We run guard services at stations, car parks and event grounds. We want an outdoor security patrol robot that walks the rounds at night, so that one guard can cover several sites.

1. 150 robots a year. Aim for 18,000 US dollars each, with at most 90,000 dollars of one-off tooling.
2. The maker is a small-series machine builder that assembles by hand. It has no machine large enough to bore a piece as wide as the robot.
3. At most 950 mm wide and long, and 1,300 to 1,650 mm high, so that it is seen over queue barriers. It must turn on the spot within a 1,050 mm circle. At most 125 kg.
4. Patrol at walking pace, 1.4 m/s, and climb and descend 10 degree ramps.
5. Eight hours on one charge, at -10 to 50 °C, protected to IP54.
6. It must stop by itself before a kerb or stair edge, driving forward or in reverse, and stop when it touches an obstacle on any side.
7. A person who leans on it with 150 N at 1 m height, on level ground, must not tip it.
8. A stop button must cut drive power without relying on software.
9. A guard must be able to push a dead robot aside without tools, and must not be able to leave it free to roll.
10. Video all round, two-way speech and a call button.
11. It docks by itself on the charging posts we already have. Each has two sprung contacts, 110 mm apart and 210 mm above the paving, that reach 40 mm out of the post and press with 25 N each. They give up to 58 V and 10 A for a 48 V battery. The robot's own contacts must be dead when it is away from the post.
12. Our depot must be able to change the battery without taking the body apart.

---

**Decisions**

1. **Loads from the ramp, the shove and the kerb.** I aim for 100 kg, and reckon tipping with that. The parts come to 111, and I allow 4 for the cables, so drives, frame and stops are sized for 115.
   - Ramp: 115 x 9.81 x sin 10° = 196 N, plus about 28 N of rolling drag, makes 224 N.
   - Shove: 150 N at 1 m is 150 N m.
   - Kerb: I let one castor take four times its share, 776 N.

2. **Four wheels in a diamond.** Two drive wheels stand 560 apart on the middle axle, with a swivel castor 280 before and behind it.
   - A three-wheeler is cheaper. To stand the shove, its axle must lie 150 / 981 = 0.153 m behind the centre of mass. The same body then sweeps a 1,160 circle, against 1,050 allowed. Within 1,050 it stands only about 87 N.
   - The diamond sweeps about 910. Its nearest tipping edge is 183 from the centre, with the leading castor trailing, so it resists 981 x 0.183 = 180 N m while the body stays level.

3. **One swing frame for both drive wheels.** With the foot of a 10° ramp under the axle, a rigid base would hang the drive wheels 24 above the ground. They need travel, and get 32 down and 20 up.
   - Separate sprung arms lose. Their roll stiffness is 2 x 4,300 x 0.28² = 674 N m/rad, so the shove rolls the body onto its stops.
   - Two 8 mm S355 arms are therefore welded to one 40 x 2 tube and pivot 240 ahead of the axle. The wheels rise together and hold the body upright.
   - Each spring is squeezed from 196 to 129: 67 x 4.3 = 288 N. With the frame's own weight, about 370 N rests on each drive wheel.

4. **Drives bought as units.** A 0.8 N m servo motor and a 25:1 reducer at 90% give 18 N m per wheel. The ramp needs 224 / 2 x 0.125 = 14.0. The reducer is rated at 40.
   - 3,000 / 25 = 120 rpm on a 250 wheel is 1.57 m/s.
   - The brakes hold 2 x 1.5 x 25 / 0.125 = 600 N against 196.
   - The wheel overhangs, so its shaft runs in two 6205 bearings 27 apart. The outer one carries 370 x 40.5 / 27 = 555 N, and the reducer sees torque only.

5. **A base that needs no boring after welding.** The 3 mm steel deck is cut away for wheels, damper towers and drop sensors, which leaves about 480 of its width at the axle. Alone, it would see 776 x 318 / (480 x 3² / 6) = 343 MPa, past the 235 of its steel. A 145 high steel hoop under its edge takes most of that bending, at about 12 MPa, and carries the bumper too.
   - Hollow pivot pins are clamped by M10 bolts between laser-cut cheeks with plain clearance holes. Shims fill what the welding leaves.

6. **Covers chosen for the tooling budget.** Every 15,000 dollars of tooling adds 100 to each robot of the first year. Injection moulds for covers 946 tall are ruled out, so the large covers are vacuum-formed ASA.
   - A one-piece body would stretch the sheet about 3.5 times (2.4 m² of side from 0.68 m²). Front and rear halves stretch it 1.6 times.
   - Formed walls vary in thickness and only their inside is exact. Screw seats are therefore countersunk from outside, to a depth set from the inside, and screws tighten on steel bushes.
   - Rubber mounts at hoop and head let the covers grow against the frame.
   - Each side seam is a lap: a strip taped in the front shell, with the rear shell screwed onto it over foam.

7. **Seeing the edge before reaching it.** Two laser sensors look 20° down out of the front slot and meet the ground about 850 ahead of the front castor's contact. Braking forward takes a third of its own force off the drive wheels, as their pivot lies 80 high and 240 ahead. So on wet paving they brake with about 0.35 x 740 / (1 + 0.35 / 3) = 232 N, which is 2.02 m/s² at 115 kg. The base controller holds the robot to 1.5 m/s; with 0.1 s of delay, a stop from there takes 150 + 557 = 707. Down 3° it takes 898, past the 850, so there the limit must drop to 1.4 m/s, which takes 792.
   - Eight drop sensors surround the wheels; the least lead, once the castors trail, is 101. Reverse, and slopes over 6°, are held to 0.25 m/s. Forward on 10° downhill that takes 25 + 100 = 125, so there it must be 0.2 m/s: 20 + 64 = 84.
   - Twelve ultrasonic, six infrared and two long-range heads and a planar lidar find obstacles.
   - Just after a change of direction a castor can still point ahead, and the lead is then only 343 - 318 = 25. So the base controller holds the first 300 to 0.1 m/s, which on 10° downhill takes 10 + 16 = 26. That slope needs 0.08 m/s: 8 + 10 = 18. By then the castors trail.
   - No range head looks straight out at the flanks, so the robot turns on the spot at 0.1 m/s at the bumper. The bumper stands 12 outside the shell all round; tucked in by 15 at the flanks, it would sit 3 inside, and the shell would touch first.
   - For what only the shell touches, higher up, the base controller stops the drives on a jump in motor current.

8. **Stopping without software, pushing by hand.** The stop button opens a safety relay, which drops two contactors in series and the brakes' supply. The brake release, the bumper's touch strips and a watchdog act in the same circuit.
   - A latching brake release would free both hands but could be left open on a ramp. I use a spring-return lever on the rear quarter.

9. **Battery, heat and dock.** Eight hours at 145 W is 1,160 Wh; a 48 V, 30 Ah pack holds 1,440. At 16 kg it sits low on a tray and slides out through a rear hatch.
   - The only air inlet is an IP54 filter louvre in that hatch, above the wheels' spray. Air leaves through foam under the head's rim.
   - Two 80 wide copper strips, 202 to 220 above the ground, meet the post. A diode keeps them dead elsewhere. The bumper stands 9 further out, within the contacts' 40.

10. **Cables.** The motor leads are clipped to the arm 136 from the pivot and hang in a free loop up to the deck, so only that loop flexes. Each shell and the head has one plug on the head plate.

**Making, at 150 a year**
- Shells, dome, hatch, visor, slot liner, ear caps, seam strips, wheel arches: vacuum-formed and trimmed; most are then drilled.
- Ear plates: injection moulded. They are small and need screw bosses.
- Base and castor brackets: S235, laser-cut and bent, welded, powder coated. The hoop is a rolled strip; tubes are sawn.
- Decks and head plate: 3 mm aluminium, laser-cut and bent, on four sawn slotted posts.
- Hubs (C45) and shafts (42CrMo4): turned, with ground bearing seats on the shafts.
- Wheel centres: sand-cast A356, turned. Tyres: natural rubber cured onto them.
- Bumper halves: pressed EPDM. Sensor sleeves: pressed silicone.
- Camera seats, kerb sensor holders, head rests and ties, bar hood: sintered PA12, which needs no tool.
- Shell bushes, bezels, pivot pins and spacers: turned. Ear rings and fin backs: laser-cut.
- Bought: motors, reducers, bearings, dampers, castors, battery, switchgear, computers, sensors, cameras, fan and louvre.

**Assembly and service**
1. Weld the base and the swing frame. Bore the swing frame, only 478 wide, for its hubs and pivot bushes, then coat both. Fit wheel arches, posts and drop sensors to the base.
2. Fit hubs, drives, wheels and dampers to the swing frame; lift it into the base, shim and bolt it.
3. Add castors, belly cover and bumper.
4. Fit lidar and charging block, then power deck, computer deck and head plate.
5. Hang the front shell, then the rear one; screw the seams and plug both in.
6. Plug in and lower the head; fix it with eight screws.
7. Through the hatch opening, hook in the brake cables, slide in the battery, clamp it and plug it in. Plug in the fan and close the hatch.

To change a wheel, put the base on blocks, take off the belly cover, motor leads, clips and two damper screws, and swing the frame down.

**Check against the brief**
1. Cost: not costed; the 18,000 dollars a robot and the 90,000 of tooling need quotes before release. Formed covers, flat-cut frame parts, printed small parts and bought drives serve it.
2. No boring of the welded base: met, the widest piece bored is the 478 swing frame.
3. Size: met, 850 wide, 850 long (950 allowed), about 1,495 high (1,650), 910 circle (1,050). Mass: the parts come to 111 kg, and the cables are on top of that, which makes about 115 of 125; to be weighed.
4. Speed: met, 1.5 m/s on the level for the 1.4 asked, and 1.4 down 3° once the limit there is lowered. Ramps: torque met, 14.0 of 18 N m per wheel; wet grip to be tested. On a sharp 10° crest the 20 of upward travel runs out and one castor can lift about 10; that travel must grow to 24.
5. Eight hours: met by capacity, 1,160 of 1,440 Wh, if the 145 W holds, which must be measured on a round; to be tested at -10 °C. Heat at 50 °C and IP54: to be tested.
6. Edges: **missed** forward on wet downhill slopes, 898 of 850 at 3°, 125 of 101 at 10° and 26 of 25 there just after a change of direction, until the speed limits drop as in decision 7; stopping distances to be tested on wet paving. Touch: met on all sides for anything that reaches down to the bumper, 130 high. For what only the shell touches, higher up, the force that the stop on motor current takes is to be tested.
7. Shove: **missed** in the worst direction until a trial proves it. Pushed diagonally forward, the rear castor lifts, the swing frame droops to its stop and the body leans atan(32 / 242) = 7.5°. With the centre of mass about 355 high, that takes 35 off the 183, so at the 100 kg I aim for, 981 x 0.148 = 145 N would tip it. The parts come to 111 kg, which takes 1,089 x 0.148 = 161 N. With the leading castor parked 40° off its trail, the tipping edge comes 5 nearer: 1,089 x 0.143 = 156 N. That leaves only 6 N, on an estimated centre of mass: if it lies 7 ahead of the axle, they are gone. Ballast would lengthen the wet stop, since the springs set what the drive wheels carry. So the centre of mass must be measured, and weight moved back if it lies too far forward.
8. Stop button: met, it drops both contactors through the safety relay alone.
9. Pushing: no tools, and the brakes close when the lever is let go. One hand must stay on it, and the long cables lose over half the pull; hand force to be tested.
10. Video: met by day, with four 120° cameras a quarter turn apart. Their picture in the dark isn't shown: low-light cameras must be specified, or lamps added. Call button: met. Two-way speech: met, in front and at the call button. That is on the back, with a loudspeaker and a second microphone beside it; with the front one alone, the robot would have to turn to the caller.
11. Dock: contacts met, 110 apart and 202 to 220 high for the post's 210, and dead when away from the post; finding the post by itself to be tested.
12. Battery: met, through the hatch, whose 352 x 480 opening passes the 260 x 190 pack.

One more weak spot: the deck is only 10.8 wide between each damper tower's hole and the wheel well. The hoop relieves it, but I want strain measured there on the first frame.

**To do next**

All of these hold up the release.
1. Measure the first robot's centre of mass, then shove it diagonally at 1 m, with its castors turned each way, to prove it. The model that follows has no weight moved back.
2. Try the set-off and the turn on the spot at 0.1 m/s, and the stop on motor current, on all sides.
3. Lower the downhill speed limits, which the model's notes don't have yet, then try the wet stops.
4. Get the quotes, specify low-light cameras or lamps, and give the swing frame its 24 of upward travel.

design.py (build123d, millimetres) builds the pieces and their assembly, and ends with product, the parts list, where each made piece names the folder of its shop programs. Its other words: bodies: what moves as one, the first standing still; joins: how the copies of a body hold; joints: a tree, each at 0 in the pose drawn; stops: copies that meet at the end of a range; loops: pins that close a linkage; couples: gears, screws, belts and cables; rolls: how it runs on the floor; springs: their two ends; cables: drawn only; order: each copy with the way it comes from, and how far; show: about six seconds of the product at work; along: threaded on before the wire is fixed; yearly: how many are made in a year; spec: the ratings, loads, sizes and flows of such a product; drives: what moves each axis; unit: two parts of one bought reducer or screw; tolerances: datums, sizes and fits that matter, by piece. Part 1 of 5:

FILE: design.py
"""Security patrol robot: a formed body and head on a steel base, with two drive wheels in a sprung swing frame and two castors."""

import functools
import math

from build123d import *


SIDES = (1, -1)  # +x, -x; the front is -y, and bearings run from the front toward +x
UP = (Align.CENTER, Align.CENTER, Align.MIN)
DOWN = (Align.CENTER, Align.CENTER, Align.MAX)
CLEAR = {3: 3.4, 4: 4.5, 5: 5.5, 6: 6.6, 8: 9, 10: 10.5}  # clearance holes, ISO 273
CLINCH_HOLE = {4: 5.4, 5: 6.4}
CABLE_HOLE, SPLIT_HOLE = 12, 20  # for a plain and a split grommet
BEND_R = 4
BOND = 0.2
FORMED_ROOT = 1  # the least radius in the hollow corner of a formed sheet

# Body: a rounded square at the hem that turns into a circle at the shoulder
WALL = 3
BODY_HALF = 413  # as deep as wide
HEM_Z = 132
PLUMB_Z = 141  # the flank stands plumb here, at the lower screws
FLANK_R = 6600
CORNER = 124  # the corner arcs' centres at the hem
SPLIT = 20  # bearing at which a side arc runs into a corner arc
SHOULDER_Z = 1038
SHOULDER_R, SHOULDER_LEAN, THROAT_R = 12, 60, 6
NECK_R, NECK_TOP = 337, 1078
SEAM = 1  # between front and rear shell
# Each seam is a lap: a strip is taped inside the front shell, and the rear shell is screwed down on it over a foam seal, like the hatch
STRIP_W, STRIP_Z, SEAM_TAPE, SEAM_SEAL = 64, (164, NECK_TOP - 1), (-30, -2), (19, 31)  # tape and seal from y to y
SEAM_SCREW_Y, SEAM_SCREW_Z = 12, range(215, 1016, 160)  # on the wet side of the seal
HEM_BEARINGS = (-70, -16, 0, 16, 70)
TOP_SCREWS = ((1030, -60), (1030, -34), (1022, 0), (1030, 34), (1030, 60))  # z, bearing
# A formed wall comes out 2.1 to 4.9 thick, and only its inside is exact. So each screw's seat is countersunk to a stop that leaves
# the same land of the hole, and the screw tightens on a bush with that cone, not on the plastic
SHELL_HOLE, SEAT_LAND, SINK_D, SEAT_ANGLE = 9, 1, 14, 118
SEAT_SLOPE = 1 / math.tan(math.radians(SEAT_ANGLE / 2))
SEAT_RIM = SEAT_LAND + SEAT_SLOPE * (SINK_D - SHELL_HOLE) / 2  # above the wall's inside
LIMITER_BORE, LIMITER_D, LIMITER_HEAD, LIMITER_L, LIMITER_PLAY = 5.3, 8, 13.5, 4, 0.1

# Openings in the front shell, as x and z
SLOT_TOP, SLOT_BOTTOM, SLOT_UPPER_END, SLOT_LOWER_END, SLOT_R = 332, 230, (201, 306), (210, 271), 6
SONAR_FRONT = ((267, 289), (131, 361), (-131, 361), (-267, 289), (-271, 595), (0, 574), (271, 595), (80, 190), (-80, 190))
RANGER_FRONT = ((181, 232), (0, 353), (-181, 232), (-352, 801), (0, 776), (352, 801))
SONAR_REAR = ((270, 290), (-270, 290), (0, 765))
SENSOR_HOLE, SENSOR_D, SENSOR_L, SONAR_RIM, RANGER_RIM, SLEEVE_LIP, SQUEEZE = 20, 16, 12, 27, 25, 1.2, 0.3
SLEEVE_L, SLEEVE_FLOOR = 12.8, 11  # a floor with this bore behind the sensor
SLEEVE_BARB, BARB_DEPTHS = 0.8, (3.3, 4.3, 5.3)  # one of the barbs latches behind any wall up to 5
PORT_X, PORT_Z, PORT_D, PORT_THREAD, PORT_BORE, PORT_L = 157, 519, 50, 40, 30, 16
DIMPLE_R, DIMPLE_DEPTH, DIMPLE_BLENDS = 26.5, 13, (9, 2)
SPEAKER_Z, SPEAKER_D, SPEAKER_THREAD, SPEAKER_BORE, SPEAKER_L = 461, 67, 48, 40.2, 20
GRILLE_HOLE, GRILLE_RINGS = 3, ((0, 1), (7, 6), (14, 12))
BEZEL_T, FINE_PITCH, PANEL_PLAY = 2.5, 1.5, 0.5
GASKET_T = 1.2  # squeezed from 1.5; the nut draws the wall flat under it
MIC_Z, MIC_SLOT, MIC_FACE = 522, (20, 8), (24, 12)
BAR_W, BAR_Z, BAR_H, BAR_R, BAR_T, TAPE_T = 234, 1043, 28, 351, 2, 0.5

# Rear shell
HATCH_W, HATCH_H, HATCH_Z, HATCH_R, HATCH_LAP, HATCH_SEAL, HATCH_FOAM = 400, 500, 480, 30, (24, 10), 2, 3
HATCH_SCREWS = tuple((x, z) for x in (-189, 189) for z in (275, 480, 685))
RIVET_NUT_D = 7
# The only air inlet is a switch cabinet's IP54 filter louvre, for the 124 cut-out, in the hatch and so out of the wheels' spray.
# The air passes its slats and its mat before the fan, which presses it over the battery and out under the head's rim
VENT_W, VENT_CUT, VENT_FRONT, VENT_BACK, VENT_FLANGE, VENT_R, VENT_P, VENT_WASHER_T = 148.5, 124, 16, 18, 4, 4, 133.5, 0.8
VENT_PAD_W, VENT_PAD, VENT_PAD_LEAN = 160, 8, 20  # a flat so deep in the hatch, for its gasket
SLATS, SLAT_PITCH, SLAT_GAP, VENT_BARS, VENT_BAR_PITCH = 10, 12, 9.5, 11, 10
VENT_D, VENT_MAT, FAN_P, FAN_THREAD_L = 112, (118, 118, 8), 105, 10
GUARD_T, GUARD_RIB, GUARD_RINGS = 3, 2, range(12, 50, 9)
SIREN_Z, STOP_Z, STOP_HOLE, CALL_X, CALL_HOLE, REAR_MIC_X = 845, 945, 22.3, 90, 19.2, 45
DOCK_WINDOW, DOCK_Z = (250, 25), 210.5
KEY_SWITCH_X, KEY_BARREL, KEY_TURN = -90, 16, 90
# The brake release stands on the rear quarter, where a hand reaches it with the robot's back or flank against a wall.
# It springs back, so the brakes are open only while a hand holds it
RELEASE_Z, RELEASE_BEARING, RELEASE_L, RELEASE_KEY, RELEASE_KEY_L, RELEASE_HUB, RELEASE_CABLES = 845, 235, 40, 5, 3.2, (26, 20), 24
RELEASE_PAD_R, RELEASE_PAD, RELEASE_PAD_LEAN = 35, 3, 20  # a flat so deep in the shell, for its gasket and its nut
LEVER, LEVER_PIN, LEVER_THROW = (110, 16, 4), 8, 60

# Head: three arcs from the rim to the crown
HEAD_R, HEAD_Z = 348, 1064
HEAD_ARCS = ((800, 7, 28), (285, 28, 72))  # radius, lean at its start and at its end
HEAD_SCREW_Z, HEAD_BEARINGS = 1093, (105, 135, 165, 195, 225, 255)
REST_BEARINGS, REST_ANGLE, REST_H, REST_LEG, REST_PLAY = (75, 150, 210, 285), 8, 14, 5, 0.5
TIE_SCREWS, TIE_H, TIE_END, TIE_T, TIE_SLOT = (1, 3), 40, 1012, 8, (12, 6.5)  # which of the top screws pin the head down
VISOR_CHIN, VISOR_CHIN_R = 1135, 1200
VISOR_CORNERS = ((191, 1144, 85), (251, 1293, 6), (168, 1249, 130))  # x, z, radius
VISOR_PANE = (516, 1126, 1298, 130)  # width, bottom, top, and how far before the axis it ends
CAMERA_Z, CAMERA_THREAD, CAMERA_RIM, CAMERA_L, CAMERA_FLATS = 1193, 28, 34, 22, 33
# Each camera looks a little down, out of a sunk seat: it sees the ground from 1.7 m on, and a standing person whole at 2 m
CAMERA_DIP, CAMERA_SUNK, CAMERA_RISE, CAMERA_POCKET, CAMERA_FLARE = 5, 8, 1, 35, 8
CAMERA_HOLE, CAMERA_FLANGE, CAMERA_BARREL = 45, (64, 2.5), (42, 7.5)  # diameter and thickness
EAR_Z, EAR_R, EAR_FACE = 1319, 88, 5
EAR_PAD, EAR_BORE, LAMP_BORE = 4, 56, 128  # a flat so deep in the head, under each ear
EAR_WALL, EAR_EDGE, EAR_DRAFT, EAR_DEPTH = 2.5, 3.5, 2, 80
FIN_L, FIN_R, FIN_T, FIN_TAPER, FIN_POCKET, FIN_BACK_T = 178, 14, 13, 36, 150, 2
FIN_BACK_SIZE = (22, 54, 46, 1.4)  # apex above the tip, width at the foot, height, hollow of the foot
EAR_SCREWS = ((-27, 20), (27, 20), (0, -45))
TAPPING_PILOT, EAR_PILOT_L, EAR_BOSS = 2.3, 7.2, 7.5
EAR_WAY, EAR_LEADS = -6, ((4, 0, 0), (2, 0, 5), (2, 5, 0))  # their grommet's height; diameter and place in it
RING_D, RING_BORE, RING_T = 168, 150, 10
CAP_D, CAP_H, CAP_WALL = 164, 22, 2.5

# Slot liner and lidar
LINER_WALL, LINER_LAP, LINER_BACK, LINER_BACK_R, LINER_DRAFT, LINER_EDGE = 2.5, 10, 312, 520, 3, 3
LINER_WINDOW, LINER_WINDOW_Z = (58, 80), 279
LIDAR_Y, LIDAR_Z, LIDAR_W, LIDAR_H = -342, 246, 50, 70
LIDAR_SCREWS = ((-18, 18), (18, 18), (0, -18))
LIDAR_RISER, LIDAR_FOOT, LIDAR_FOOT_SCREWS = -295, -257, ((-14, -270), (14, -270))
LIDAR_SEAL, LIDAR_CABLE, LIDAR_LEADS = (70, 25, 80), 18, ((5, 3.5, 0), (4, -3.5, 0))
SILL_SEAL_H = 14
# Two kerb sensors look ahead and down out of the slot, and meet the ground 850 before the front castor and 50 outside the tyres.
KERB_X, KERB_Z, KERB_DIP, KERB_TOE = 110, 296, 20, 18
KERB_D, KERB_L, KERB_SUNK, KERB_WINDOW, KERB_FLANGE = 18, 30, 7, (30, 28), (42, 38, 3)

# Base
STEEL_T, BRACKET_T, DECK_Z = 3, 4, 197
DECK_TOP = DECK_Z + STEEL_T
STANDOFF_L, STANDOFF_D = 20, 20  # rubber mounts, which let the covers grow and shrink by 2 mm against the frame
HOOP_INSET, HOOP_Z = WALL + STANDOFF_L, 52
BUMPER_TOP, BUMPER_OUT, BUMPER_BROW, BUMPER_KNEE, BUMPER_TOE, BUMPER_WALL, BUMPER_LIP = 130, 35, 31, 98, 22, 5, 9  # leads the shell by 12
SKIRT_SEAL_Z = (156, 171)
TOUCH_Z, TOUCH_H, TOUCH_T, TOUCH_HOLE, TOUCH_BEARING, TOUCH_REACH = 90, 16, 4, 8, -14, 89.8
TOUCH_WAYS, TOUCH_LEAD, TOUCH_RIB, TOUCH_GAP = ((-140, -340), (140, 340)), 3, 6, 2
WHEEL_WELL = (72, 244)
TUBE_Y, TUBE_W, TUBE_H, TUBE_WALL, TUBE_L = 138, 20, 40, 2, 720
CASTOR_Y, CASTOR_H, CASTOR_D, CASTOR_W, CASTOR_TRAIL, CASTOR_PLATE, CASTOR_HOLES = 280, 155, 125, 37, 38, (100, 85, 3), (80, 60)
CASTOR_BRACKET_W, CASTOR_BRACKET_END = 130, 383
BELLY_L, BELLY_W, BELLY_Z, BELLY_T, BELLY_LIP = 330, 196, 55, 1.5, 22
BELLY_SCREWS = tuple((x, y) for x in (-120, 120) for y in (-111, 111))
DROP_THREAD, DROP_HEAD, DROP_WINDOW, DROP_AHEAD, DROP_ABEAM, DROP_END = 18, 12, 34, 270, 365, 343
LOOM_AT, LOOM_HOLE = (202, -280), 35  # in each fork, just before the pivot
LOOM = ((7, 9, 0), (5, 0, 9), (5, -9, 0), (5, 0, -9))  # diameter and place in the hole: phases, brake, encoder, brake release
BATTERY, LEDGE, BATTERY_HANDLE = (260, 280, 190), (10, 22), (96, 34, 16)
BATTERY_SOCKET, BATTERY_PLUG, PLUG_IN = (-90, 150), (48, 50, 20), 18  # x and height; size; how deep it sits
TRAY_Y, TRAY_H, TRAY_Z, TRAY_NOTCH = (-190, 345), 28, DECK_TOP + TUBE_H, (150, 148)
CLAMP_W, CLAMP_FOOT, CLAMP_SCREWS, CLAMP_SLOT, CLAMP_PAD = 160, 34, (60, 173), 11, 3.3
DOCK_BLOCK, DOCK_Y, DOCK_SCREWS = (240, 56, 18), 384, ((-110, 366), (0, 366), (110, 366))
INSERT_HOLE = 5
CONTACT_X, CONTACT_W, CONTACT_T, CONTACT_LEG, CONTACT_SCREWS, CONTACT_Y = 55, 80, 2, 18, 50, 372

# Wheel drive and suspension; x is given for the +x side
AXLE_Z, TRACK, WHEEL_D, WHEEL_W, RIM_D, RIM_T, TYRE_R = 125, 560, 250, 60, 206, 7, 10
# Drop sensors look down before, beside and behind each tyre, and beyond each castor: no straight edge reaches a wheel unseen,
# and the least lead, at the castor that runs ahead, is 100
DROP_AT = (*[(side * x, y) for side in SIDES for x, y in ((TRACK / 2, -DROP_AHEAD), (DROP_ABEAM, 0), (TRACK / 2, DROP_AHEAD))],
           (0, -DROP_END), (0, DROP_END))
# A beam joins both arms into one swing frame: the drive wheels hold the body upright, and rise and fall together between the castors.
# The pivot lies low and far ahead, so that a third of the thrust jacks the body: the front castor stays down to 250 N, and 10 degrees take 225.
ARM_X, ARM_T, ARM_L, PIVOT_Z, ARM_TOP, ARM_NOSE, ARM_HUB_R, ARM_TAIL = 210, 8, 240, 80, 36, 22, 46, (30, 18)
BEAM_Y, BEAM_Z, BEAM_D, BEAM_WALL = -145, 100, 40, 2
WELD_LAND, WELD_GAP = 4, 0.4  # how far a tube stands through a plate for its fillet, and its play in the hole
BEAM_L = 2 * (ARM_X + ARM_T + WELD_LAND)
BUMP, DROOP = 20, 32  # the wheels keep the ground at the foot of a ramp of 13 degrees
ARM_RISE = AXLE_Z - PIVOT_Z
SWING = [round(math.degrees(math.asin((ARM_RISE + rise) / math.hypot(ARM_L, ARM_RISE)) - math.atan(ARM_RISE / ARM_L)), 1)
         for rise in (-DROOP, BUMP)]
BOSS_X, BOSS_L, BOSS_D, PIN_D, PIN_BORE, BUSH_D, BUSH_L = 181, 58, 28, 16, 10.5, 18, 17
# Forks and towers are wider than what goes into them, and shims fill what the welding leaves. The left pin places the frame;
# on the right one, which is longer, its boss floats
SHIM, PIN_L = 3, (BOSS_L + 2.8, BOSS_L + 6.8)
PIVOT_SHIM_D = 25  # the pivot's shims are the thrust faces for the bushes' flanges
FORK_GAP, FORK_Y, FORK_R, FORK_TAB = [length + 2 * SHIM for length in PIN_L], (-325, -128), 20, 40
FORK_X = BOSS_X + BOSS_L / 2
BUFFER_Y, BUFFER_D, BUFFER_H = 100, 25, 20  # behind the axle: squeezed by 5, each takes 1300 N at its wheel
PILOT_D, FLANGE_PCD, FRAME = 50, 70, 60  # 60 mm servo flange
HUB_X, HUB_L, HUB_D, HUB_FLANGE, HUB_SPIGOT, HUB_THROAT = ARM_X + ARM_T, 68, 60, (84, 10), 4, 45
BEARING_BORE, BEARING_D, BEARING_W, BEARING_X, SPACER_L, SPACER_D = 25, 52, 15, 232, 12, 31  # 6205
OUTER_BEARING_X = BEARING_X + BEARING_W + SPACER_L
SLEEVE_X, SEAL_SLEEVE_L, SEAL_D, SEAL_W = OUTER_BEARING_X + BEARING_W, 15, 35, 7
SEAT_K6, SEAL_SLEEVE_BORE = BEARING_BORE + 0.01, BEARING_BORE + 0.05
RING_GROOVE = (55, 2.15)  # DIN 472
OUTER_SPACER_BORE, WASHER_T = 46, 6
WHEEL_HUB_X, WHEEL_HUB_L, WHEEL_HUB_D, WEB_AT, WEB_T = SLEEVE_X + SEAL_SLEEVE_L, 30, 50, 5, 9
WEB_HOLES, WEB_HOLE_D, WEB_HOLE_R = 5, 40, 62
SHAFT_X, SHAFT_THREAD, SHAFT_THREAD_L, SOCKET_D, SOCKET_L, SOCKET_KEY_L = 219, 16, 32, 14, 30, 20
KEY, KEY_SEAT, INPUT_KEY, MOTOR_KEY = (8, 7, 20), 4, 5, 4  # DIN 6885
REDUCER_L, MOTOR_L, BRAKE_L, ENCODER_L, RATIO = 72, 72, 28, 20, 25
MOTOR_X = ARM_X - REDUCER_L
# Each motor's leads leave it toward the pivot, run out at the belly cover's open side, and are clipped to the arm.
# From the clip they hang in a free loop over the pivot, and rise to the deck
CLIP_Y, CLIP_Z, CLIP_LIFT = -120, 144, 10
CLIP_D, CLIP_WALL, CLIP_W, CLIP_LEG, CLIP_REACH = 13, 2.3, 14.4, (12, 1.8), 14
LOOM_LANE, LOOM_R = -78, 30
LOOM_TURNS = (-71, -80.5, -85.5, -76.5)  # the y at which each lead turns outward
LOOM_BUNDLE = ((3.2, 0), (-1.2, 4), (-4.2, 0), (-1.2, -4))  # its place in the clip, outward and up
LOOP_LEAD, LOOP_SAG, LOOP_R = 20, 38, 50
EYE_Z, EYE_D, EYE_W, DAMPER_L, DAMPER_D, STROKE, PISTON = 182, 20, 11.6, 185, 24, 60, (105, 111)
DAMPER_X, TOP_EYE_Z = ARM_X - 6, EYE_Z + DAMPER_L
# 4.3 N/mm, 290 N as fitted and 150 N at full droop: with their own weight the drive wheels carry 66% of the robot's.
# More would gain no grip, because a wet stop then just unloads the rear castor
SPRING_AT, SPRING_L, SPRING_FREE, SPRING_D, SPRING_WIRE, SPRING_COILS, SEAT_D = 26, 129, 196, 42, 4, 11, 46
TOWER, TOWER_Z, TOWER_H, TOWER_WINDOW = (60, 80), DECK_Z - WELD_LAND, 205, 35
EYE_SPACER_L, EYE_SPIGOT = 18, (13, 6)
COLLAR_Z = EYE_Z + SPRING_AT + SPRING_L + 4
ARCH_R, ARCH_W, ARCH_WALL, ARCH_DRAFT, ARCH_EDGE, ARCH_FLANGE = 133, 76, 2.5, 3, 8, (90, 254)

# Upper frame
POST, POST_X, POST_Y, POST_L, POST_CORE, POST_TAP = 30, 160, 170, 800, 6.8, 22
T_SLOT = ((4.1, 15), (4.1, 12.8), (8.25, 12.8), (8.25, 10.2), (4.1, 6))  # half of a slot 8
FOOT_H, FOOT_LEG, FOOT_SCREW = 90, POST + STEEL_T, 24
ALU_T, SHELF_L, SHELF_LIP, SHELF_SCREW = 3, 540, 34, 22
SHELF_W = 2 * POST_Y - POST
POWER_Z, COMPUTER_Z, HEAD_PLATE_Z = 500, 790, DECK_TOP + POST_L
RISER_X, RISER_HOLE = 235, 50
PLATE_R, TAB_W, HEAD_TAB_W, TAB_END, TAB_SET = 306, 18, 60, 8, 0.1
PLATE_WINDOWS, PLATE_WINDOW_D = ((0, -215), (0, 225), (-75, 125), (75, 125), (-75, -125), (75, -125)), 90
MAST_H, MAST_SPAN, MAST_W, MAST_FOOT, MAST_T, MAST_SCREWS = 150, 160, 60, 22, 2, (18, 92)
HOOD_BACK, HOOD_WALL, HOOD_LEGS = 280, 2.5, ((-70, -288), (70, -288))
DEPTH_CAMERA, DEPTH_Y, DEPTH_SCREWS = (90, 25, 22), -322, 45
BAR_SEAL_T, BAR_SEAL_R = 2.2, (328, 350)
SOCKETS = {"front": (-110, -235), "rear": (-110, 235), "head": (110, 235)}  # in the head plate, one for each cover's harness
SOCKET_THREAD, SOCKET_FLANGE, SOCKET_DEEP, PLUG_THREAD, PLUG_H = 36, 44, 22, 32, 60
# The fan's socket faces the hatch from the power deck's rear lip; M8, to IEC 61076-2-104
FAN_SOCKET_X, FAN_SOCKET_HOLE, FAN_SOCKET_THREAD, FAN_SOCKET_DEEP, FAN_SOCKET_FLANGE = 110, 10.2, 10, 12, (13, 3)
FAN_PLUG_THREAD, FAN_PLUG_IN, FAN_PLUG_D, FAN_PLUG_L = 8, 6.5, 12.5, 36.5

# Electrics: length, width and height of each case, and its place as x, y and turn
EAR_LUG, LUG_T = 12, 2
DRIVER, DRIVER_AT = (130, 80, 38), ((180, -100, 180), (-180, -100, 180))
CONVERTER, CONVERTER_AT = (110, 70, 32), ((-190, 105, 0), (190, 105, 0))
CONTACTOR, CONTACTOR_AT = (46, 46, 58), ((88, 5, 0), (164, 5, 0))
FUSE, FUSE_AT = (56, 28, 26), (-60, 110, 0)
ISOLATOR, ISOLATOR_AT = (52, 52, 40), (45, 110, 0)
RAIL_L, RAIL_X, RAIL_SCREWS, END_STOP = 230, -70, 216, (6, 45, 36)
# x, width, length and height of the units on the rail
RAIL_UNITS = {"edges": (-153.5, 22.5, 90, 85), "watchdog": (-130.8, 22.5, 90, 85), "safety": (-108.1, 22.5, 90, 85),
              "diode": (-87.6, 18, 80, 65), "plus": (-64.4, 28, 70, 48), "minus": (-36.2, 28, 70, 48),
              "limiter": (-10.8, 22.5, 90, 75), "chopper": (11.9, 22.5, 90, 85)}
END_STOPS = (-168, 26.4)
COMPUTER, COMPUTER_AT = (190, 120, 56), (0, -80, 180)
SWITCH, SWITCH_AT = (100, 70, 28), (-195, -105, 180)
AMPLIFIER, AMPLIFIER_AT = (90, 60, 28), (195, -105, 180)
RECORDER, RECORDER_AT = (130, 90, 36), (-145, 0, -90)
ROUTER, ROUTER_AT = (110, 80, 28), (145, 0, 90)
IMU, IMU_AT = (40, 40, 18), (110, -240, 0)
BOARD_T, BOARD_R, BOARD_LIFT, BOARD_INSET = 1.6, 3, 10, 5
CONTROLLER, CONTROLLER_AT = (150, 80), (0, -100)
SENSOR_BOARD, SENSOR_BOARD_AT = (100, 70), (0, 100)
CONTROLLER_PLUGS = {"supply": (-55, -31), "drive 2": (-30, -31), "battery": (-13, -31), "sensors": (4, -31), "drive 1": (24, -31),
                    "computer": (41, -31), "drop 3": (56, -31), "imu": (58, -8),
                    "brake 2": (-58, 31), "brake 1": (-47, 31), "safety": (-36, 31), "dock": (-25, 31), "watchdog": (-14, 31),
                    "edges": (-3, 31), "drop 2": (14, 31), "drop 1": (34, 31), "kerb": (54, 31)}
SENSOR_PLUGS = {"bus": (-30, -26), "sonar 1": (3, -26), "sonar 2": (17, -26), "ranger": (31, -26), "ear 2": (-22, 26),
                "ear 1": (-10, 26), "fan": (2, 26), "call": (26, 26)}


def sin(angle):
    return math.sin(math.radians(angle))


def cos(angle):
    return math.cos(math.radians(angle))


def toward(bearing):
    return Vector(sin(bearing), -cos(bearing), 0)


def facing(origin, normal, x_dir=None):
    """A place with its z along the normal, and its x level."""
    normal = Vector(normal).normalized()
    level = Vector(0, 0, 1).cross(normal)
    return Plane(origin, x_dir or (level if level.length > 1e-6 else (1, 0, 0)), normal).location


def grid(x, y):
    return [(i * x / 2, j * y / 2) for i in SIDES for j in SIDES]


def swung(y, z, angle):
    """Where a point of the swing frame comes to lie, as y and z."""
    return Vector(-ARM_L, PIVOT_Z) + Vector(y + ARM_L, z - PIVOT_Z).rotate(Axis.Z, angle)


def section(*points):
    """Half of a round piece's section, from radii and heights."""
    with BuildSketch(Plane.XZ) as half:
        Polygon(*points, align=None)
    return half.sketch


def bent(points, t, radius=BEND_R):
    """The section of a bent sheet whose one face follows the points; the metal lies to their left."""
    face = [Vector(p) for p in points]
    ways = [(b - a).normalized() for a, b in zip(face, face[1:])]
    left = [Vector(-way.Y, way.X) for way in ways]
    back = [p + (a + b) * (t / (1 + a.dot(b))) for p, a, b in zip(face, left[:1] + left, left + left[-1:])]
    with BuildSketch() as sheet:
        Polygon(*[tuple(p)[:2] for p in face + back[::-1]], align=None)
        for p, q, a, b in zip(face[1:], back[1:], ways, ways[1:]):
            outer, inner = (p, q) if a.cross(b).Z > 0 else (q, p)
            fillet(sheet.vertices().sort_by_distance(inner)[0], radius)
            fillet(sheet.vertices().sort_by_distance(outer)[0], radius + t)
    return sheet.sketch


def channel(width, height, t):
    return bent([(-width / 2, height), (-width / 2, 0), (width / 2, 0), (width / 2, height)], t)


def hat(width, height, lip, t):
    return bent([(-width / 2 - lip, height - t), (-width / 2, height - t), (-width / 2, 0), (width / 2, 0), (width / 2, height - t),
                 (width / 2 + lip, height - t)], t, t)


# The skin


def half_width(z):
    return BODY_HALF - FLANK_R + math.sqrt(FLANK_R**2 - (z - PLUMB_Z) ** 2)


def plan_arcs(z):
    """The body's outline at z: centre, radius, first and last bearing of its eight arcs."""
    corner = CORNER * (1 - ((z - PLUMB_Z) / (SHOULDER_Z - PLUMB_Z)) ** 2)
    behind = corner * (cos(SPLIT) / sin(SPLIT) - 1)
    side = half_width(z) + behind
    return [arc for q in range(0, 360, 90)
            for arc in ((toward(q) * -behind, side, q - SPLIT, q + SPLIT),
                        (toward(q + 45) * corner * math.sqrt(2), side - corner / sin(SPLIT), q + SPLIT, q + 90 - SPLIT))]


def arc_at(z, bearing):
    return next(arc for arc in plan_arcs(z) if (bearing - arc[2]) % 360 <= arc[3] - arc[2])


def skin_point(z, bearing):
    centre, radius, _, _ = arc_at(z, bearing)
    return centre + toward(bearing) * radius + Vector(0, 0, z)


def skin_slope(z, bearing):
    return (skin_point(z - 0.5, bearing) - skin_point(z + 0.5, bearing)).dot(toward(bearing))


def on_body(z, bearing):
    return facing(skin_point(z, bearing), toward(bearing) + Vector(0, 0, skin_slope(z, bearing)))


def bearing_of(x, z):
    centre, radius, _, _ = next(arc for arc in plan_arcs(z) if abs(x) <= arc[0].X + arc[1] * sin(min(arc[3], 90)))
    return math.copysign(math.degrees(math.asin((abs(x) - centre.X) / radius)), x)


def on_front(x, z):
    return on_body(z, bearing_of(x, z))


def on_rear(x, z):
    return on_body(z, 180 - bearing_of(x, z))


def sag(across, radius):
    """How far a flat face so wide stands off a hollow wall."""
    return across**2 / (8 * radius)


def plan(z, inset):
    point = lambda bearing: skin_point(z, bearing) - toward(bearing) * inset * math.hypot(1, skin_slope(z, 0))
    return Wire([Edge.make_three_point_arc(point(a), point((a + b) / 2), point(b)) for _, _, a, b in plan_arcs(z)])


@functools.cache
def trunk(inset):
    """The body below the shoulder as one solid, so far inside the skin."""
    bottom = HEM_Z - 12
    return Solid.make_loft([plan(bottom + k * (SHOULDER_Z - bottom) / 4, inset) for k in range(5)])


def shoulder(inset, top=NECK_TOP):
    """The round top of the body: it rolls in to the neck, which rises inside the head."""
    lean = math.degrees(math.atan(skin_slope(SHOULDER_Z, 0)))
    start = Vector(half_width(SHOULDER_Z) - inset / cos(lean), SHOULDER_Z)
    roll = Vector(half_width(SHOULDER_Z) - SHOULDER_R * cos(lean), SHOULDER_Z - SHOULDER_R * sin(lean))
    out = Vector(cos(SHOULDER_LEAN), sin(SHOULDER_LEAN))
    run = (roll.X + (SHOULDER_R + THROAT_R) * out.X - NECK_R - THROAT_R) / out.Y
    throat = roll + out * (SHOULDER_R + THROAT_R) + Vector(-out.Y, out.X) * run
    with BuildPart() as part:
        with BuildSketch(Plane.YZ):
            with BuildLine():
                first = RadiusArc(start, roll + out * (SHOULDER_R - inset), inset - SHOULDER_R)
                second = RadiusArc(throat - out * (THROAT_R + inset), (NECK_R - inset, throat.Y), THROAT_R + inset)
                Line(first @ 1, second @ 0)
                Polyline(second @ 1, (NECK_R - inset, top), (0, top), (0, SHOULDER_Z), start)
            make_face()
        revolve(axis=Axis.Z)
    return part.part


def head_arcs():
    """Centre, radius and leans of the head's arcs; the last closes the crown."""
    point, arcs = Vector(HEAD_R, HEAD_Z), []
    for radius, a, b in (*HEAD_ARCS, (None, HEAD_ARCS[-1][2], 90)):
        radius = radius or point.X / cos(a)
        arcs.append((point - Vector(cos(a), sin(a)) * radius, radius, a, b))
        point = arcs[-1][0] + Vector(cos(b), sin(b)) * radius
    return arcs


def on_head(z, bearing):
    centre, radius, _, _ = next(arc for arc in head_arcs() if z <= arc[0].Y + arc[1] * sin(arc[3]))
    lean = math.degrees(math.asin((z - centre.Y) / radius))
    return facing(toward(bearing) * (centre.X + radius * cos(lean)) + Vector(0, 0, z),
                  toward(bearing) * cos(lean) + Vector(0, 0, sin(lean)))


@functools.cache
def dome(inset):
    """The head as one solid, so far inside the skin, drawn on a little past the rim."""
    with BuildPart() as part:
        with BuildSketch(Plane.YZ.rotated((0, 0, 25))):
            with BuildLine():
                arcs = [CenterArc(centre, radius - inset, a - (k == 0), b - a + (k == 0))
                        for k, (centre, radius, a, b) in enumerate(head_arcs())]
                Polyline(arcs[-1] @ 1, (0, (arcs[0] @ 0).Y), arcs[0] @ 0)
            make_face()
        revolve(axis=Axis.Z)
    return part.part


# Outlines of the openings, in x and z


def window(size, z, radius):
    with BuildSketch() as outline:
        with Locations((0, z)):
            RectangleRounded(*size, radius) if 2 * radius < size[1] else SlotOverall(*size)
    return outline.sketch


def slot_outline(grow=0):
    (ux, uz), (lx, lz) = SLOT_UPPER_END, SLOT_LOWER_END
    with BuildSketch() as outline:
        with BuildLine():
            ThreePointArc((-ux, uz), (0, SLOT_TOP), (ux, uz))
            ThreePointArc((-lx, lz), (0, SLOT_BOTTOM), (lx, lz))
            for side in SIDES:
                Line((side * ux, uz), (side * lx, lz))
        make_face()
        fillet(outline.vertices(), SLOT_R)
        if grow:
            offset(amount=grow)
    return outline.sketch


def visor_outline():
    corners = [(0, VISOR_CHIN, VISOR_CHIN_R), *VISOR_CORNERS, *[(-x, z, r) for x, z, r in VISOR_CORNERS[::-1]]]
    with BuildSketch() as outline:
        Polygon(*[corner[:2] for corner in corners], align=None)
        for x, z, radius in corners:
            fillet(outline.vertices().sort_by_distance((x, z))[0], radius)
    return outline.sketch


def bar_notch(way):
    """Room for the sensor bar, open upward (1) or downward (-1)."""
    return window((BAR_W + 3, BAR_H + 33), BAR_Z + BAR_H / 2 + way * 15, 4.5)


def hatch_opening(grow=0):
    return window((HATCH_W - 2 * HATCH_LAP[0] + 2 * grow, HATCH_H - 2 * HATCH_LAP[1] + 2 * grow), HATCH_Z, HATCH_R - 10 + grow)


# Places on the skin
FRONT, REAR = (0, -1, 0), (0, 1, 0)
HEM_PLACES = [on_body(PLUMB_Z, bearing + half) for half in (0, 180) for bearing in HEM_BEARINGS]
TOP_PLACES = [on_body(z, bearing + half) for half in (0, 180) for z, bearing in TOP_SCREWS]
HEAD_PLACES = [on_head(HEAD_SCREW_Z, bearing) for bearing in HEAD_BEARINGS]
SONAR_PLACES = [on_front(*at) for at in SONAR_FRONT] + [on_rear(*at) for at in SONAR_REAR]
RANGER_PLACES = [on_front(*at) for at in RANGER_FRONT]
PORT_PLACES = [facing(on_front(side * PORT_X, PORT_Z).position + Vector(0, DIMPLE_DEPTH, 0), FRONT) for side in SIDES]
SPEAKER_PLACES = [on_front(0, SPEAKER_Z), on_rear(0, SIREN_Z)]
MIC_PLACES = [place * Pos(0, 0, TAPE_T - BOND) for place in (on_front(0, MIC_Z), on_rear(REAR_MIC_X, STOP_Z))]
STOP_PLACE, CALL_PLACE, KEY_SWITCH_PLACE = (on_rear(x, STOP_Z) for x in (0, CALL_X, KEY_SWITCH_X))
HATCH_PLACES = [on_rear(*at) for at in HATCH_SCREWS]
VENT_SPOT = on_rear(0, HATCH_Z) * Pos(0, 0, -VENT_PAD)
VENT_SEAT = VENT_SPOT * Pos(0, 0, HATCH_SEAL + WALL)
VENT_SCREWS = [VENT_SEAT * Pos(x, y) for x, y in grid(VENT_P, VENT_P)]
EAR_PLACES = [on_head(EAR_Z, side * 90) for side in SIDES]
EAR_SCREW_PLACES = [ear * Pos(x, y, -EAR_PAD) for ear in EAR_PLACES for x, y in EAR_SCREWS]
CAP_R = (CAP_D**2 / 4 + CAP_H**2) / (2 * CAP_H)
CAP_AT = EAR_FACE + RING_T + BOND
VISOR_INSET = WALL + BOND
VISOR_CAMERA = on_head(CAMERA_Z, 0) * Pos(0, 0, -VISOR_INSET)
REAR_CAMERA = on_head(CAMERA_Z, 180)
CAMERA_LEAN, EAR_LEAN = (math.degrees(math.asin(place.z_axis.direction.Z)) for place in (REAR_CAMERA, EAR_PLACES[0]))
CAP_CAMERA = Pos(0, 0, CAP_H - CAP_R) * Rot(EAR_LEAN - CAMERA_LEAN, 0, 0) * Pos(0, 0, CAP_R)  # where the cap leans like the visor
CAMERA_FLOOR = Pos(0, CAMERA_RISE) * Rot(CAMERA_LEAN + CAMERA_DIP, 0, 0) * Pos(0, 0, -CAMERA_SUNK)  # in its seat
RELEASE_SPOT = on_body(RELEASE_Z, RELEASE_BEARING) * Pos(0, 0, -RELEASE_PAD)
SEAM_PLACES = {side: [Rot(0, 0, side * 90) * on_front(side * SEAM_SCREW_Y, z) for z in SEAM_SCREW_Z] for side in SIDES}
STRIP_INSET = WALL + HATCH_SEAL

# Countersunk seats, and drilled holes as place and diameter
FRONT_SEATS, REAR_SEATS = HEM_PLACES[:5] + TOP_PLACES[:5], HEM_PLACES[5:] + TOP_PLACES[5:]
FRONT_HOLES = [*[(p, SHELL_HOLE) for p in FRONT_SEATS], *[(p, SENSOR_HOLE) for p in SONAR_PLACES[: len(SONAR_FRONT)] + RANGER_PLACES],
              *[(p, PORT_THREAD + PANEL_PLAY) for p in PORT_PLACES], (SPEAKER_PLACES[0], SPEAKER_THREAD + PANEL_PLAY)]
REAR_HOLES = [*[(p, SHELL_HOLE) for p in REAR_SEATS], *[(p, SENSOR_HOLE) for p in SONAR_PLACES[len(SONAR_FRONT):]],
              *[(p, RIVET_NUT_D) for p in HATCH_PLACES], *[(p, CLEAR[5] + 1) for side in SIDES for p in SEAM_PLACES[side]],
              (SPEAKER_PLACES[1], SPEAKER_THREAD + PANEL_PLAY), (STOP_PLACE, STOP_HOLE), (CALL_PLACE, CALL_HOLE),
              (KEY_SWITCH_PLACE, STOP_HOLE), (RELEASE_SPOT * Pos(0, SPEAKER_THREAD / 2), RELEASE_KEY + PANEL_PLAY),
              (RELEASE_SPOT, SPEAKER_THREAD + PANEL_PLAY)]
HATCH_HOLES = [(p * Pos(0, 0, HATCH_SEAL + WALL), CLEAR[5] + 1) for p in HATCH_PLACES]
VENT_HOLES = [(p, CLEAR[4]) for p in VENT_SCREWS]
STRIP_HOLES = {side: [(on_front(side * SEAM_SCREW_Y, z) * Pos(0, 0, -STRIP_INSET), RIVET_NUT_D) for z in SEAM_SCREW_Z] for side in SIDES}
HEAD_HOLES = [*[(p, SHELL_HOLE) for p in HEAD_PLACES], *[(p, CLEAR[3]) for p in EAR_SCREW_PLACES],
              *[(p * Pos(0, EAR_WAY, -EAR_PAD), SPLIT_HOLE) for p in EAR_PLACES], (REAR_CAMERA, CAMERA_HOLE)]
VISOR_HOLES = [(VISOR_CAMERA, CAMERA_HOLE)]
CAP_HOLES = [(CAP_CAMERA, CAMERA_HOLE)]


def drills(holes):
    return [place * Solid.make_cylinder(d / 2, 4 * WALL, Plane((0, 0, -2.5 * WALL))) for place, d in holes]


def countersinks(places):
    small, r = SHELL_HOLE / 3, SINK_D / 2
    low = SEAT_RIM - SEAT_SLOPE * (r - small)
    with BuildPart() as cone:
        revolve(section((0, low), (small, low), (r, SEAT_RIM), (r, 2 * WALL), (0, 2 * WALL)), Axis.Z)
    return [place * Pos(0, 0, -WALL) * cone.part for place in places]


def prism(outline, way):
    """All that lies before (FRONT) or behind (REAR) an outline in x and z."""
    return [Solid.extrude(Plane.XZ * face, Vector(way) * 500) for face in outline.faces()]


@functools.cache
def dimpled(inset):
    """The trunk with the two sunk ports, blended all round."""
    floor, rise = DIMPLE_R + inset * math.tan(math.pi / 8), 40
    with BuildPart() as dimple:
        Cone(floor, floor + rise, rise, align=UP)
        fillet(dimple.edges().group_by(Axis.Z)[0], DIMPLE_BLENDS[1] + inset)
    with BuildPart() as body:
        add(trunk(inset))
        with Locations(*[place * Pos(0, 0, -inset) for place in PORT_PLACES]):
            add(dimple.part, mode=Mode.SUBTRACT)
        rims = [edge for face in body.faces().filter_by(GeomType.CONE)
                for edge in face.edges() if edge.geom_type not in (GeomType.LINE, GeomType.CIRCLE)]
        fillet(rims, DIMPLE_BLENDS[0] - inset)
    return body.part


@functools.cache
def padded_trunk(inset):
    """The trunk with the brake release's flat, which lies at the front until the half is turned."""
    floor, run = RELEASE_PAD_R + inset * math.tan(math.radians(RELEASE_PAD_LEAN / 2)), 20
    with BuildPart() as body:
        add(trunk(inset))
        with Locations(Rot(0, 0, 180) * RELEASE_SPOT * Pos(0, 0, -inset)):
            Cone(floor, floor + run * cos(RELEASE_PAD_LEAN), run * sin(RELEASE_PAD_LEAN), align=UP, mode=Mode.SUBTRACT)
    return body.part


def body_half(way):
    """A body shell as formed and trimmed: the half before or behind the seam."""
    bounds = Solid.make_box(1000, 500, NECK_TOP - HEM_Z, Plane((-500, -500 - SEAM / 2, HEM_Z)))
    skin = dimpled if way == FRONT else padded_trunk
    with BuildPart() as half:
        add(skin(0))
        add(skin(WALL), mode=Mode.SUBTRACT)
        add(shoulder(0) - shoulder(WALL, NECK_TOP + 1))
        add(bounds, mode=Mode.INTERSECT)
    return half.part if way == FRONT else half.part.rotate(Axis.Z, 180)


def make_front_shell():
    with BuildPart() as shell:
        add(body_half(FRONT))
        for outline in (slot_outline(), window(MIC_SLOT, MIC_Z, MIC_SLOT[1]), bar_notch(1)):
            add(prism(outline, FRONT), mode=Mode.SUBTRACT)
        add(countersinks(FRONT_SEATS), mode=Mode.SUBTRACT)
        add(drills(FRONT_HOLES), mode=Mode.SUBTRACT)
    return shell.part


def make_rear_shell():
    with BuildPart() as shell:
        add(body_half(REAR))
        for outline in (hatch_opening(), window(DOCK_WINDOW, DOCK_Z, 4)):
            add(prism(outline, REAR), mode=Mode.SUBTRACT)
        add(countersinks(REAR_SEATS), mode=Mode.SUBTRACT)
        add(drills(REAR_HOLES), mode=Mode.SUBTRACT)
        with BuildSketch(Plane(MIC_PLACES[1])):
            SlotOverall(*MIC_SLOT)
        extrude(amount=2 * WALL, both=True, mode=Mode.SUBTRACT)
    return shell.part


def rear_patch(outline, outer, inner, skin=trunk):
    """A piece of the rear skin between two insets."""
    with BuildPart() as patch:
        add(prism(outline, REAR))
        add(skin(outer), mode=Mode.INTERSECT)
        add(skin(inner), mode=Mode.SUBTRACT)
    return patch.part


def hatch_trunk(inset):
    """The trunk with the vent's flat."""
    floor, run = VENT_PAD_W + 2 * inset * math.tan(math.radians(VENT_PAD_LEAN / 2)), 30
    with BuildPart() as body:
        add(trunk(inset))
        with BuildSketch(Plane(VENT_SPOT).offset(-inset)):
            RectangleRounded(floor, floor, VENT_R + (floor - VENT_W) / 2)
        extrude(amount=run * sin(VENT_PAD_LEAN), taper=VENT_PAD_LEAN - 90, mode=Mode.SUBTRACT)
    return body.part


def vent_opening():
    return window((VENT_CUT, VENT_CUT), VENT_SEAT.position.Z, VENT_R)


def make_hatch():
    with BuildPart() as hatch:
        add(rear_patch(window((HATCH_W, HATCH_H), HATCH_Z, HATCH_R), -HATCH_SEAL - WALL, -HATCH_SEAL, hatch_trunk))
        add(prism(vent_opening(), REAR), mode=Mode.SUBTRACT)
        add(drills(HATCH_HOLES + VENT_HOLES), mode=Mode.SUBTRACT)
    return hatch.part


def seam_band(across, outer, inner):
    """A band inside the skin from the skirt to the neck, between two insets. It lies at the front, and is turned to a seam."""
    (x0, x1), (low, high) = sorted(across), STRIP_Z
    bounds = Solid.make_box(x1 - x0, 500, high - low, Plane((x0, -500, low)))
    with BuildPart() as band:
        add(trunk(outer))
        add(trunk(inner), mode=Mode.SUBTRACT)
        add(shoulder(outer) - shoulder(inner, NECK_TOP + 1))
        add(bounds, mode=Mode.INTERSECT)
    return band.part


def seam_strip(side):
    with BuildPart() as strip:
        add(seam_band((-STRIP_W / 2, STRIP_W / 2), STRIP_INSET, STRIP_INSET + WALL))
        add(drills(STRIP_HOLES[side]), mode=Mode.SUBTRACT)
    return strip.part


def make_left_seam_strip():
    return seam_strip(1)

def make_right_seam_strip():
    return seam_strip(-1)


def padded_dome(inset):
    return dome(inset).cut(*[ear * Solid.make_cylinder(2 * EAR_R, 20, Plane((0, 0, -EAR_PAD - inset))) for ear in EAR_PLACES])


def make_head_dome():
    with BuildPart() as head:
        add(padded_dome(0))
        add(padded_dome(WALL), mode=Mode.SUBTRACT)
        split(bisect_by=Plane.XY.offset(HEAD_Z))
        for outline in (visor_outline(), bar_notch(-1)):
            add(prism(outline, FRONT), mode=Mode.SUBTRACT)
        add(countersinks(HEAD_PLACES), mode=Mode.SUBTRACT)
        add(drills(HEAD_HOLES), mode=Mode.SUBTRACT)
    return head.part


def make_visor():
    width, bottom, top, before = VISOR_PANE
    with BuildPart() as visor:
        with Locations((0, -before, bottom)):
            Box(width, HEAD_R, top - bottom, align=(Align.CENTER, Align.MAX, Align.MIN))
        add(dome(VISOR_INSET), mode=Mode.INTERSECT)
        add(dome(VISOR_INSET + WALL), mode=Mode.SUBTRACT)
        add(drills(VISOR_HOLES), mode=Mode.SUBTRACT)
    return visor.part


def make_head_rest():
    """Bonded inside the head: it stands on the neck's edge, and its leg centres the head."""
    seat, leg = NECK_TOP + BOND / 2, NECK_R + REST_PLAY
    with BuildPart() as rest:
        with BuildSketch(Plane.XZ.rotated((0, 0, -90 - REST_ANGLE / 2))):
            Polygon((NECK_R - 8, seat), (leg, seat), (leg, seat - REST_LEG + 3), (leg + 2, seat - REST_LEG), (HEAD_R, seat - REST_LEG),
                    (HEAD_R, seat + REST_H), (NECK_R, seat + REST_H), (NECK_R - 8, seat + 5), align=None)
        revolve(axis=Axis.Z, revolution_arc=REST_ANGLE)
        add(dome(WALL + BOND), mode=Mode.INTERSECT)
    return rest.part


def make_head_tie():
    """A rest with a tongue that reaches down inside the neck, where a long shell screw passes through its slot."""
    seat, tongue, (z, bearing) = NECK_TOP + BOND / 2, NECK_R - WALL - 1, TOP_SCREWS[TIE_SCREWS[0]]
    with BuildPart() as tie:
        with BuildSketch(Plane.XZ.rotated((0, 0, -90 - REST_ANGLE / 2))):
            Polygon((tongue - TIE_T, TIE_END), (tongue - 3, TIE_END), (tongue, TIE_END + 6), (tongue, seat), (HEAD_R, seat),
                    (HEAD_R, seat + TIE_H), (tongue, seat + TIE_H), (tongue - TIE_T, seat + REST_H), align=None)
        revolve(axis=Axis.Z, revolution_arc=REST_ANGLE)
        add(dome(-REST_H) - dome(WALL + BOND), mode=Mode.SUBTRACT)
        with BuildSketch(Plane(Rot(0, 0, -bearing) * on_body(z, bearing))):
            SlotOverall(*TIE_SLOT)
        extrude(amount=-TIE_H, mode=Mode.SUBTRACT)
    return tie.part


def camera_seat(inside, wall):
    """Bonded behind a leaning wall, which it fills flush; inside(t) is all that lies t under the wall's face.
    Its sunk floor aims the camera and bears the gasket, and its flared pocket drains."""
    (flange, thick), (barrel, floor) = CAMERA_FLANGE, CAMERA_BARREL
    with BuildPart() as spigot:
        Cylinder(CAMERA_HOLE / 2 - BOND, 6 * wall)
        with Locations(CAMERA_FLOOR * Pos(0, 0, -floor)):
            body = Cylinder(barrel / 2, barrel, align=UP, mode=Mode.PRIVATE)
        add(inside(0), mode=Mode.INTERSECT)
    with BuildPart() as seat:
        Cylinder(flange / 2, 6 * wall, align=DOWN)
        add(inside(wall + BOND), mode=Mode.INTERSECT)
        add(spigot.part)
        add(inside(wall + BOND + thick), mode=Mode.SUBTRACT)
        add(body & inside(wall + BOND + thick / 2))
        with Locations(CAMERA_FLOOR):
            Cone(CAMERA_POCKET / 2, CAMERA_POCKET / 2 + barrel * sin(CAMERA_FLARE), barrel, align=UP, mode=Mode.SUBTRACT)
            Cylinder((CAMERA_THREAD + PANEL_PLAY) / 2, barrel, mode=Mode.SUBTRACT)
    return seat.part


def make_camera_seat():
    return camera_seat(lambda inset: REAR_CAMERA.inverse() * dome(inset), WALL)


def make_ear_camera_seat():
    return camera_seat(lambda inset: CAP_CAMERA.inverse() * cap_ball(inset), CAP_WALL)


def teardrop(radius, tip):
    lean = math.degrees(math.asin((radius - tip) / FIN_L))
    with BuildSketch() as outline:
        with BuildLine():
            round_end = CenterArc((0, 0), radius, 180 - lean, 180 + 2 * lean)
            point = CenterArc((0, FIN_L), tip, lean, 180 - 2 * lean)
            Line(round_end @ 1, point @ 0)
            Line(point @ 1, round_end @ 0)
        make_face()
    return outline.sketch


TO_EAR = EAR_PLACES[0].inverse()
FIN_BACK = Plane((0, FIN_L + FIN_R, EAR_FACE - FIN_T), (1, 0, 0), (0, sin(FIN_TAPER), -cos(FIN_TAPER)))  # its y runs down the fin


def ear_body(inset):
    """A round boss that runs up into a fin, so far inside its skin."""
    with BuildPart() as body:
        for depth in (0, EAR_DEPTH):
            with BuildSketch(Plane.XY.offset(EAR_FACE - inset - depth)):
                add(teardrop(EAR_R - inset + depth * sin(EAR_DRAFT), FIN_R - inset + depth * sin(EAR_DRAFT)))
        loft(ruled=True)
        fillet(body.edges().group_by(Axis.Z)[-1], EAR_EDGE - inset)
    return body.part


def under_ear():
    """What the ear plate's rim lies on: the head, and the fin's back."""
    return [TO_EAR * padded_dome(-0.02), FIN_BACK * Solid.make_box(400, 400, 200, Plane((-200, -100, 0)))]


def ear_room():
    with BuildPart() as room:
        add(ear_body(EAR_WALL))
        with Locations((0, 0, EAR_FACE)):
            Cylinder(EAR_BORE / 2, 2 * EAR_WALL, align=DOWN)
        with Locations(*[(x, y, -EAR_PAD) for x, y in EAR_SCREWS]):
            Cone(EAR_BOSS / 2 - 0.2, EAR_BOSS / 2, EAR_PAD + EAR_FACE - EAR_WALL, align=UP, mode=Mode.SUBTRACT)
            Cylinder(TAPPING_PILOT / 2, EAR_PILOT_L, align=UP)
    return room.part


def make_ear_plate():  # hollow for an antenna
    with BuildPart() as ear:
        add(ear_body(0))
        add([ear_room(), *under_ear()], mode=Mode.SUBTRACT)
    return ear.part


def make_fin_back():
    """Closes the fin toward the crown; its hollow edge follows the head."""
    tip, foot, rise, flare = FIN_BACK_SIZE
    with BuildPart() as back:
        with BuildSketch() as outline:
            with BuildLine():
                edge = ThreePointArc((-foot / 2, rise), (0, rise - flare), (foot / 2, rise))
                Polyline(edge @ 1, (0, -tip), edge @ 0)
            make_face()
            fillet(outline.vertices().sort_by(Axis.Y)[0], FIN_R - 1)
        extrude(amount=FIN_BACK_T)
    return back.part


def make_ear_ring():
    with BuildPart() as ring:
        with BuildSketch():
            Circle(RING_D / 2)
            Circle(RING_BORE / 2, mode=Mode.SUBTRACT)
        extrude(amount=RING_T)
    return ring.part


def cap_ball(inset):
    with BuildPart() as ball:
        with Locations((0, 0, CAP_H - CAP_R)):
            Sphere(CAP_R - inset, arc_size1=50)
    return Pos(0, 0, CAP_H - inset - ball.part.bounding_box().max.Z) * ball.part


def make_ear_cap():
    with BuildPart() as cap:
        add(cap_ball(0))
        add(cap_ball(CAP_WALL), mode=Mode.SUBTRACT)
        split(bisect_by=Plane.XY)
        add(drills(CAP_HOLES), mode=Mode.SUBTRACT)
    return cap.part


LINER_INSET = WALL + BOND


def liner_plug(grow):
    """The room in the scanner's slot, grown all round."""
    with BuildPart() as plug:
        extrude(Plane.XZ.offset(BODY_HALF + 10) * slot_outline(1 + grow), amount=BODY_HALF - LINER_BACK + 20, dir=REAR, taper=LINER_DRAFT)
        with Locations((0, -LINER_BACK - LINER_BACK_R, SLOT_TOP)):
            Cylinder(LINER_BACK_R + grow, 400, mode=Mode.INTERSECT)
        fillet(plug.faces().sort_by_distance((0, -LINER_BACK, LINER_WINDOW_Z))[0].edges(), LINER_EDGE + grow)
    return plug.part


def liner_windows():
    """The lidar stands through the middle one, the kerb sensors' holders through the others."""
    with BuildSketch() as windows:
        add(window(LINER_WINDOW, LINER_WINDOW_Z, 4))
        with Locations(*[(side * KERB_X, KERB_Z) for side in SIDES]):
            RectangleRounded(*KERB_WINDOW, 4)
    return windows.sketch


def make_slot_liner():
    flange = Solid.extrude(Plane.XZ.offset(LINER_BACK) * slot_outline(LINER_LAP).face(), Vector(FRONT) * 200)
    with BuildPart() as liner:
        add(flange.cut(trunk(LINER_INSET + LINER_WALL)))
        add(liner_plug(LINER_WALL))
        fillet(liner.edges(Select.NEW), FORMED_ROOT)
        add(trunk(LINER_INSET), mode=Mode.INTERSECT)
        add(liner_plug(0), mode=Mode.SUBTRACT)
        add(prism(liner_windows(), FRONT), mode=Mode.SUBTRACT)
    return liner.part


KERB_Y = math.sqrt(LINER_BACK_R**2 - KERB_X**2) - LINER_BACK - LINER_BACK_R
KERB_PLACES = [facing((side * KERB_X, KERB_Y, KERB_Z), toward(side * KERB_TOE) * cos(KERB_DIP) - Vector(0, 0, sin(KERB_DIP)))
               * Pos(0, 0, -KERB_SUNK) for side in SIDES]


def before_liner(grow):
    """All that lies before the back of the slot, grown so far."""
    return Solid.make_cylinder(LINER_BACK_R + grow, 2 * SLOT_TOP, Plane((0, -LINER_BACK - LINER_BACK_R, 0)))


def make_left_kerb_holder():
    """Bonded behind the slot liner: its spigot fills a window, and its barrel aims the sensor."""
    wide, high, thick = KERB_FLANGE
    behind_wall = Plane.XZ.offset(LINER_BACK - 20)
    with BuildPart() as holder:
        with BuildSketch(behind_wall):
            with Locations((KERB_X, KERB_Z)):
                RectangleRounded(wide, high, 6)
        extrude(amount=50)
        add(before_liner(LINER_WALL + BOND + thick), mode=Mode.INTERSECT)
        with Locations(KERB_PLACES[0] * Pos(0, 0, -KERB_L)):
            Cylinder(KERB_D / 2 + 3, KERB_L + KERB_SUNK + 10, align=UP)
        add(before_liner(LINER_WALL + BOND), mode=Mode.SUBTRACT)
        with BuildSketch(behind_wall):
            with Locations((KERB_X, KERB_Z)):
                RectangleRounded(*[size - 3 * BOND for size in KERB_WINDOW], 4)
        add(extrude(amount=50, mode=Mode.PRIVATE) & before_liner(LINER_WALL + 1))
        add(before_liner(0), mode=Mode.SUBTRACT)
        with Locations(KERB_PLACES[0]):
            Cylinder(KERB_D / 2 + BOND, 3 * KERB_L, mode=Mode.SUBTRACT)
    return holder.part


def make_right_kerb_holder():
    with BuildPart() as holder:
        add(make_left_kerb_holder())
        mirror(about=Plane.YZ, mode=Mode.REPLACE)
    return holder.part


BAR_ANGLE = 2 * math.degrees(math.asin(BAR_W / 2 / BAR_R))


def make_bar_hood():
    """Carries the depth camera across the neck groove."""
    with BuildPart() as hood:
        with BuildSketch():
            Circle(BAR_R - BAR_T - TAPE_T)
            with Locations((0, -HOOD_BACK)):
                Rectangle(BAR_W, BAR_R, align=(Align.CENTER, Align.MAX), mode=Mode.INTERSECT)
        extrude(amount=BAR_H)
        with Locations((0, -BAR_R, BAR_H / 2)):
            Box(BAR_W - 4 * HOOD_WALL, BAR_R, BAR_H - 2 * HOOD_WALL, mode=Mode.SUBTRACT)
        drop = BAR_Z - HEAD_PLATE_Z - ALU_T
        with Locations(*HOOD_LEGS):
            Cone(7, 8, drop, align=DOWN)
        with Locations(*[(x, y, -drop) for x, y in HOOD_LEGS]):
            Cylinder(TAPPING_PILOT / 2, 12, align=UP, mode=Mode.SUBTRACT)
        with Locations(*[(side * DEPTH_SCREWS / 2, DEPTH_Y) for side in SIDES]):
            Cylinder(CLEAR[3] / 2, HOOD_WALL, align=UP, mode=Mode.SUBTRACT)
    return hood.part


def make_bar_window():
    with BuildPart() as pane:
        with BuildSketch(Plane.YZ):
            Rectangle(BAR_H, BAR_T, align=(Align.CENTER, Align.MIN))
        revolve(axis=Axis((0, 0, BAR_R), (0, -1, 0)), revolution_arc=BAR_ANGLE)
    return pane.part


def make_shell_bush():
    bore, r, head = LIMITER_BORE / 2, LIMITER_D / 2, LIMITER_HEAD / 2
    neck, rim = (SEAT_LAND + LIMITER_PLAY + SEAT_SLOPE * (radius - SHELL_HOLE / 2) for radius in (r, head))
    with BuildPart() as bush:
        revolve(section((bore, 0), (r - 0.2, 0), (r, 0.2), (r, neck), (head, rim), (head, LIMITER_L), (bore, LIMITER_L)), Axis.Z)
    return bush.part


def sensor_sleeve(rim):
    """It snaps into the wall, which folds the barbs that stay in the hole; the sensor goes in down to its floor, and locks them."""
    bore, outside, floor = (SENSOR_D - SQUEEZE) / 2, (SENSOR_HOLE + SQUEEZE) / 2, SLEEVE_LIP - SENSOR_L
    root, crest = outside - 0.6, SENSOR_HOLE / 2 + SLEEVE_BARB
    ends = [*BARB_DEPTHS[1:], BARB_DEPTHS[-1] + 4]
    barbs = [point for depth, end in zip(BARB_DEPTHS, ends) for point in ((crest, -depth), (crest, -depth - 0.3), (root, -end))]
    with BuildPart() as sleeve:
        revolve(section((bore, floor), (SLEEVE_FLOOR / 2, floor), (SLEEVE_FLOOR / 2, -SLEEVE_L), (root, -SLEEVE_L), *barbs[::-1],
                        (outside, -BARB_DEPTHS[0]), (outside, 0), (rim / 2, 0), (rim / 2 - 0.6, SLEEVE_LIP), (bore, SLEEVE_LIP)), Axis.Z)
    return sleeve.part


def make_sonar_sleeve():
    return sensor_sleeve(SONAR_RIM)


def make_ranger_sleeve():
    return sensor_sleeve(RANGER_RIM)
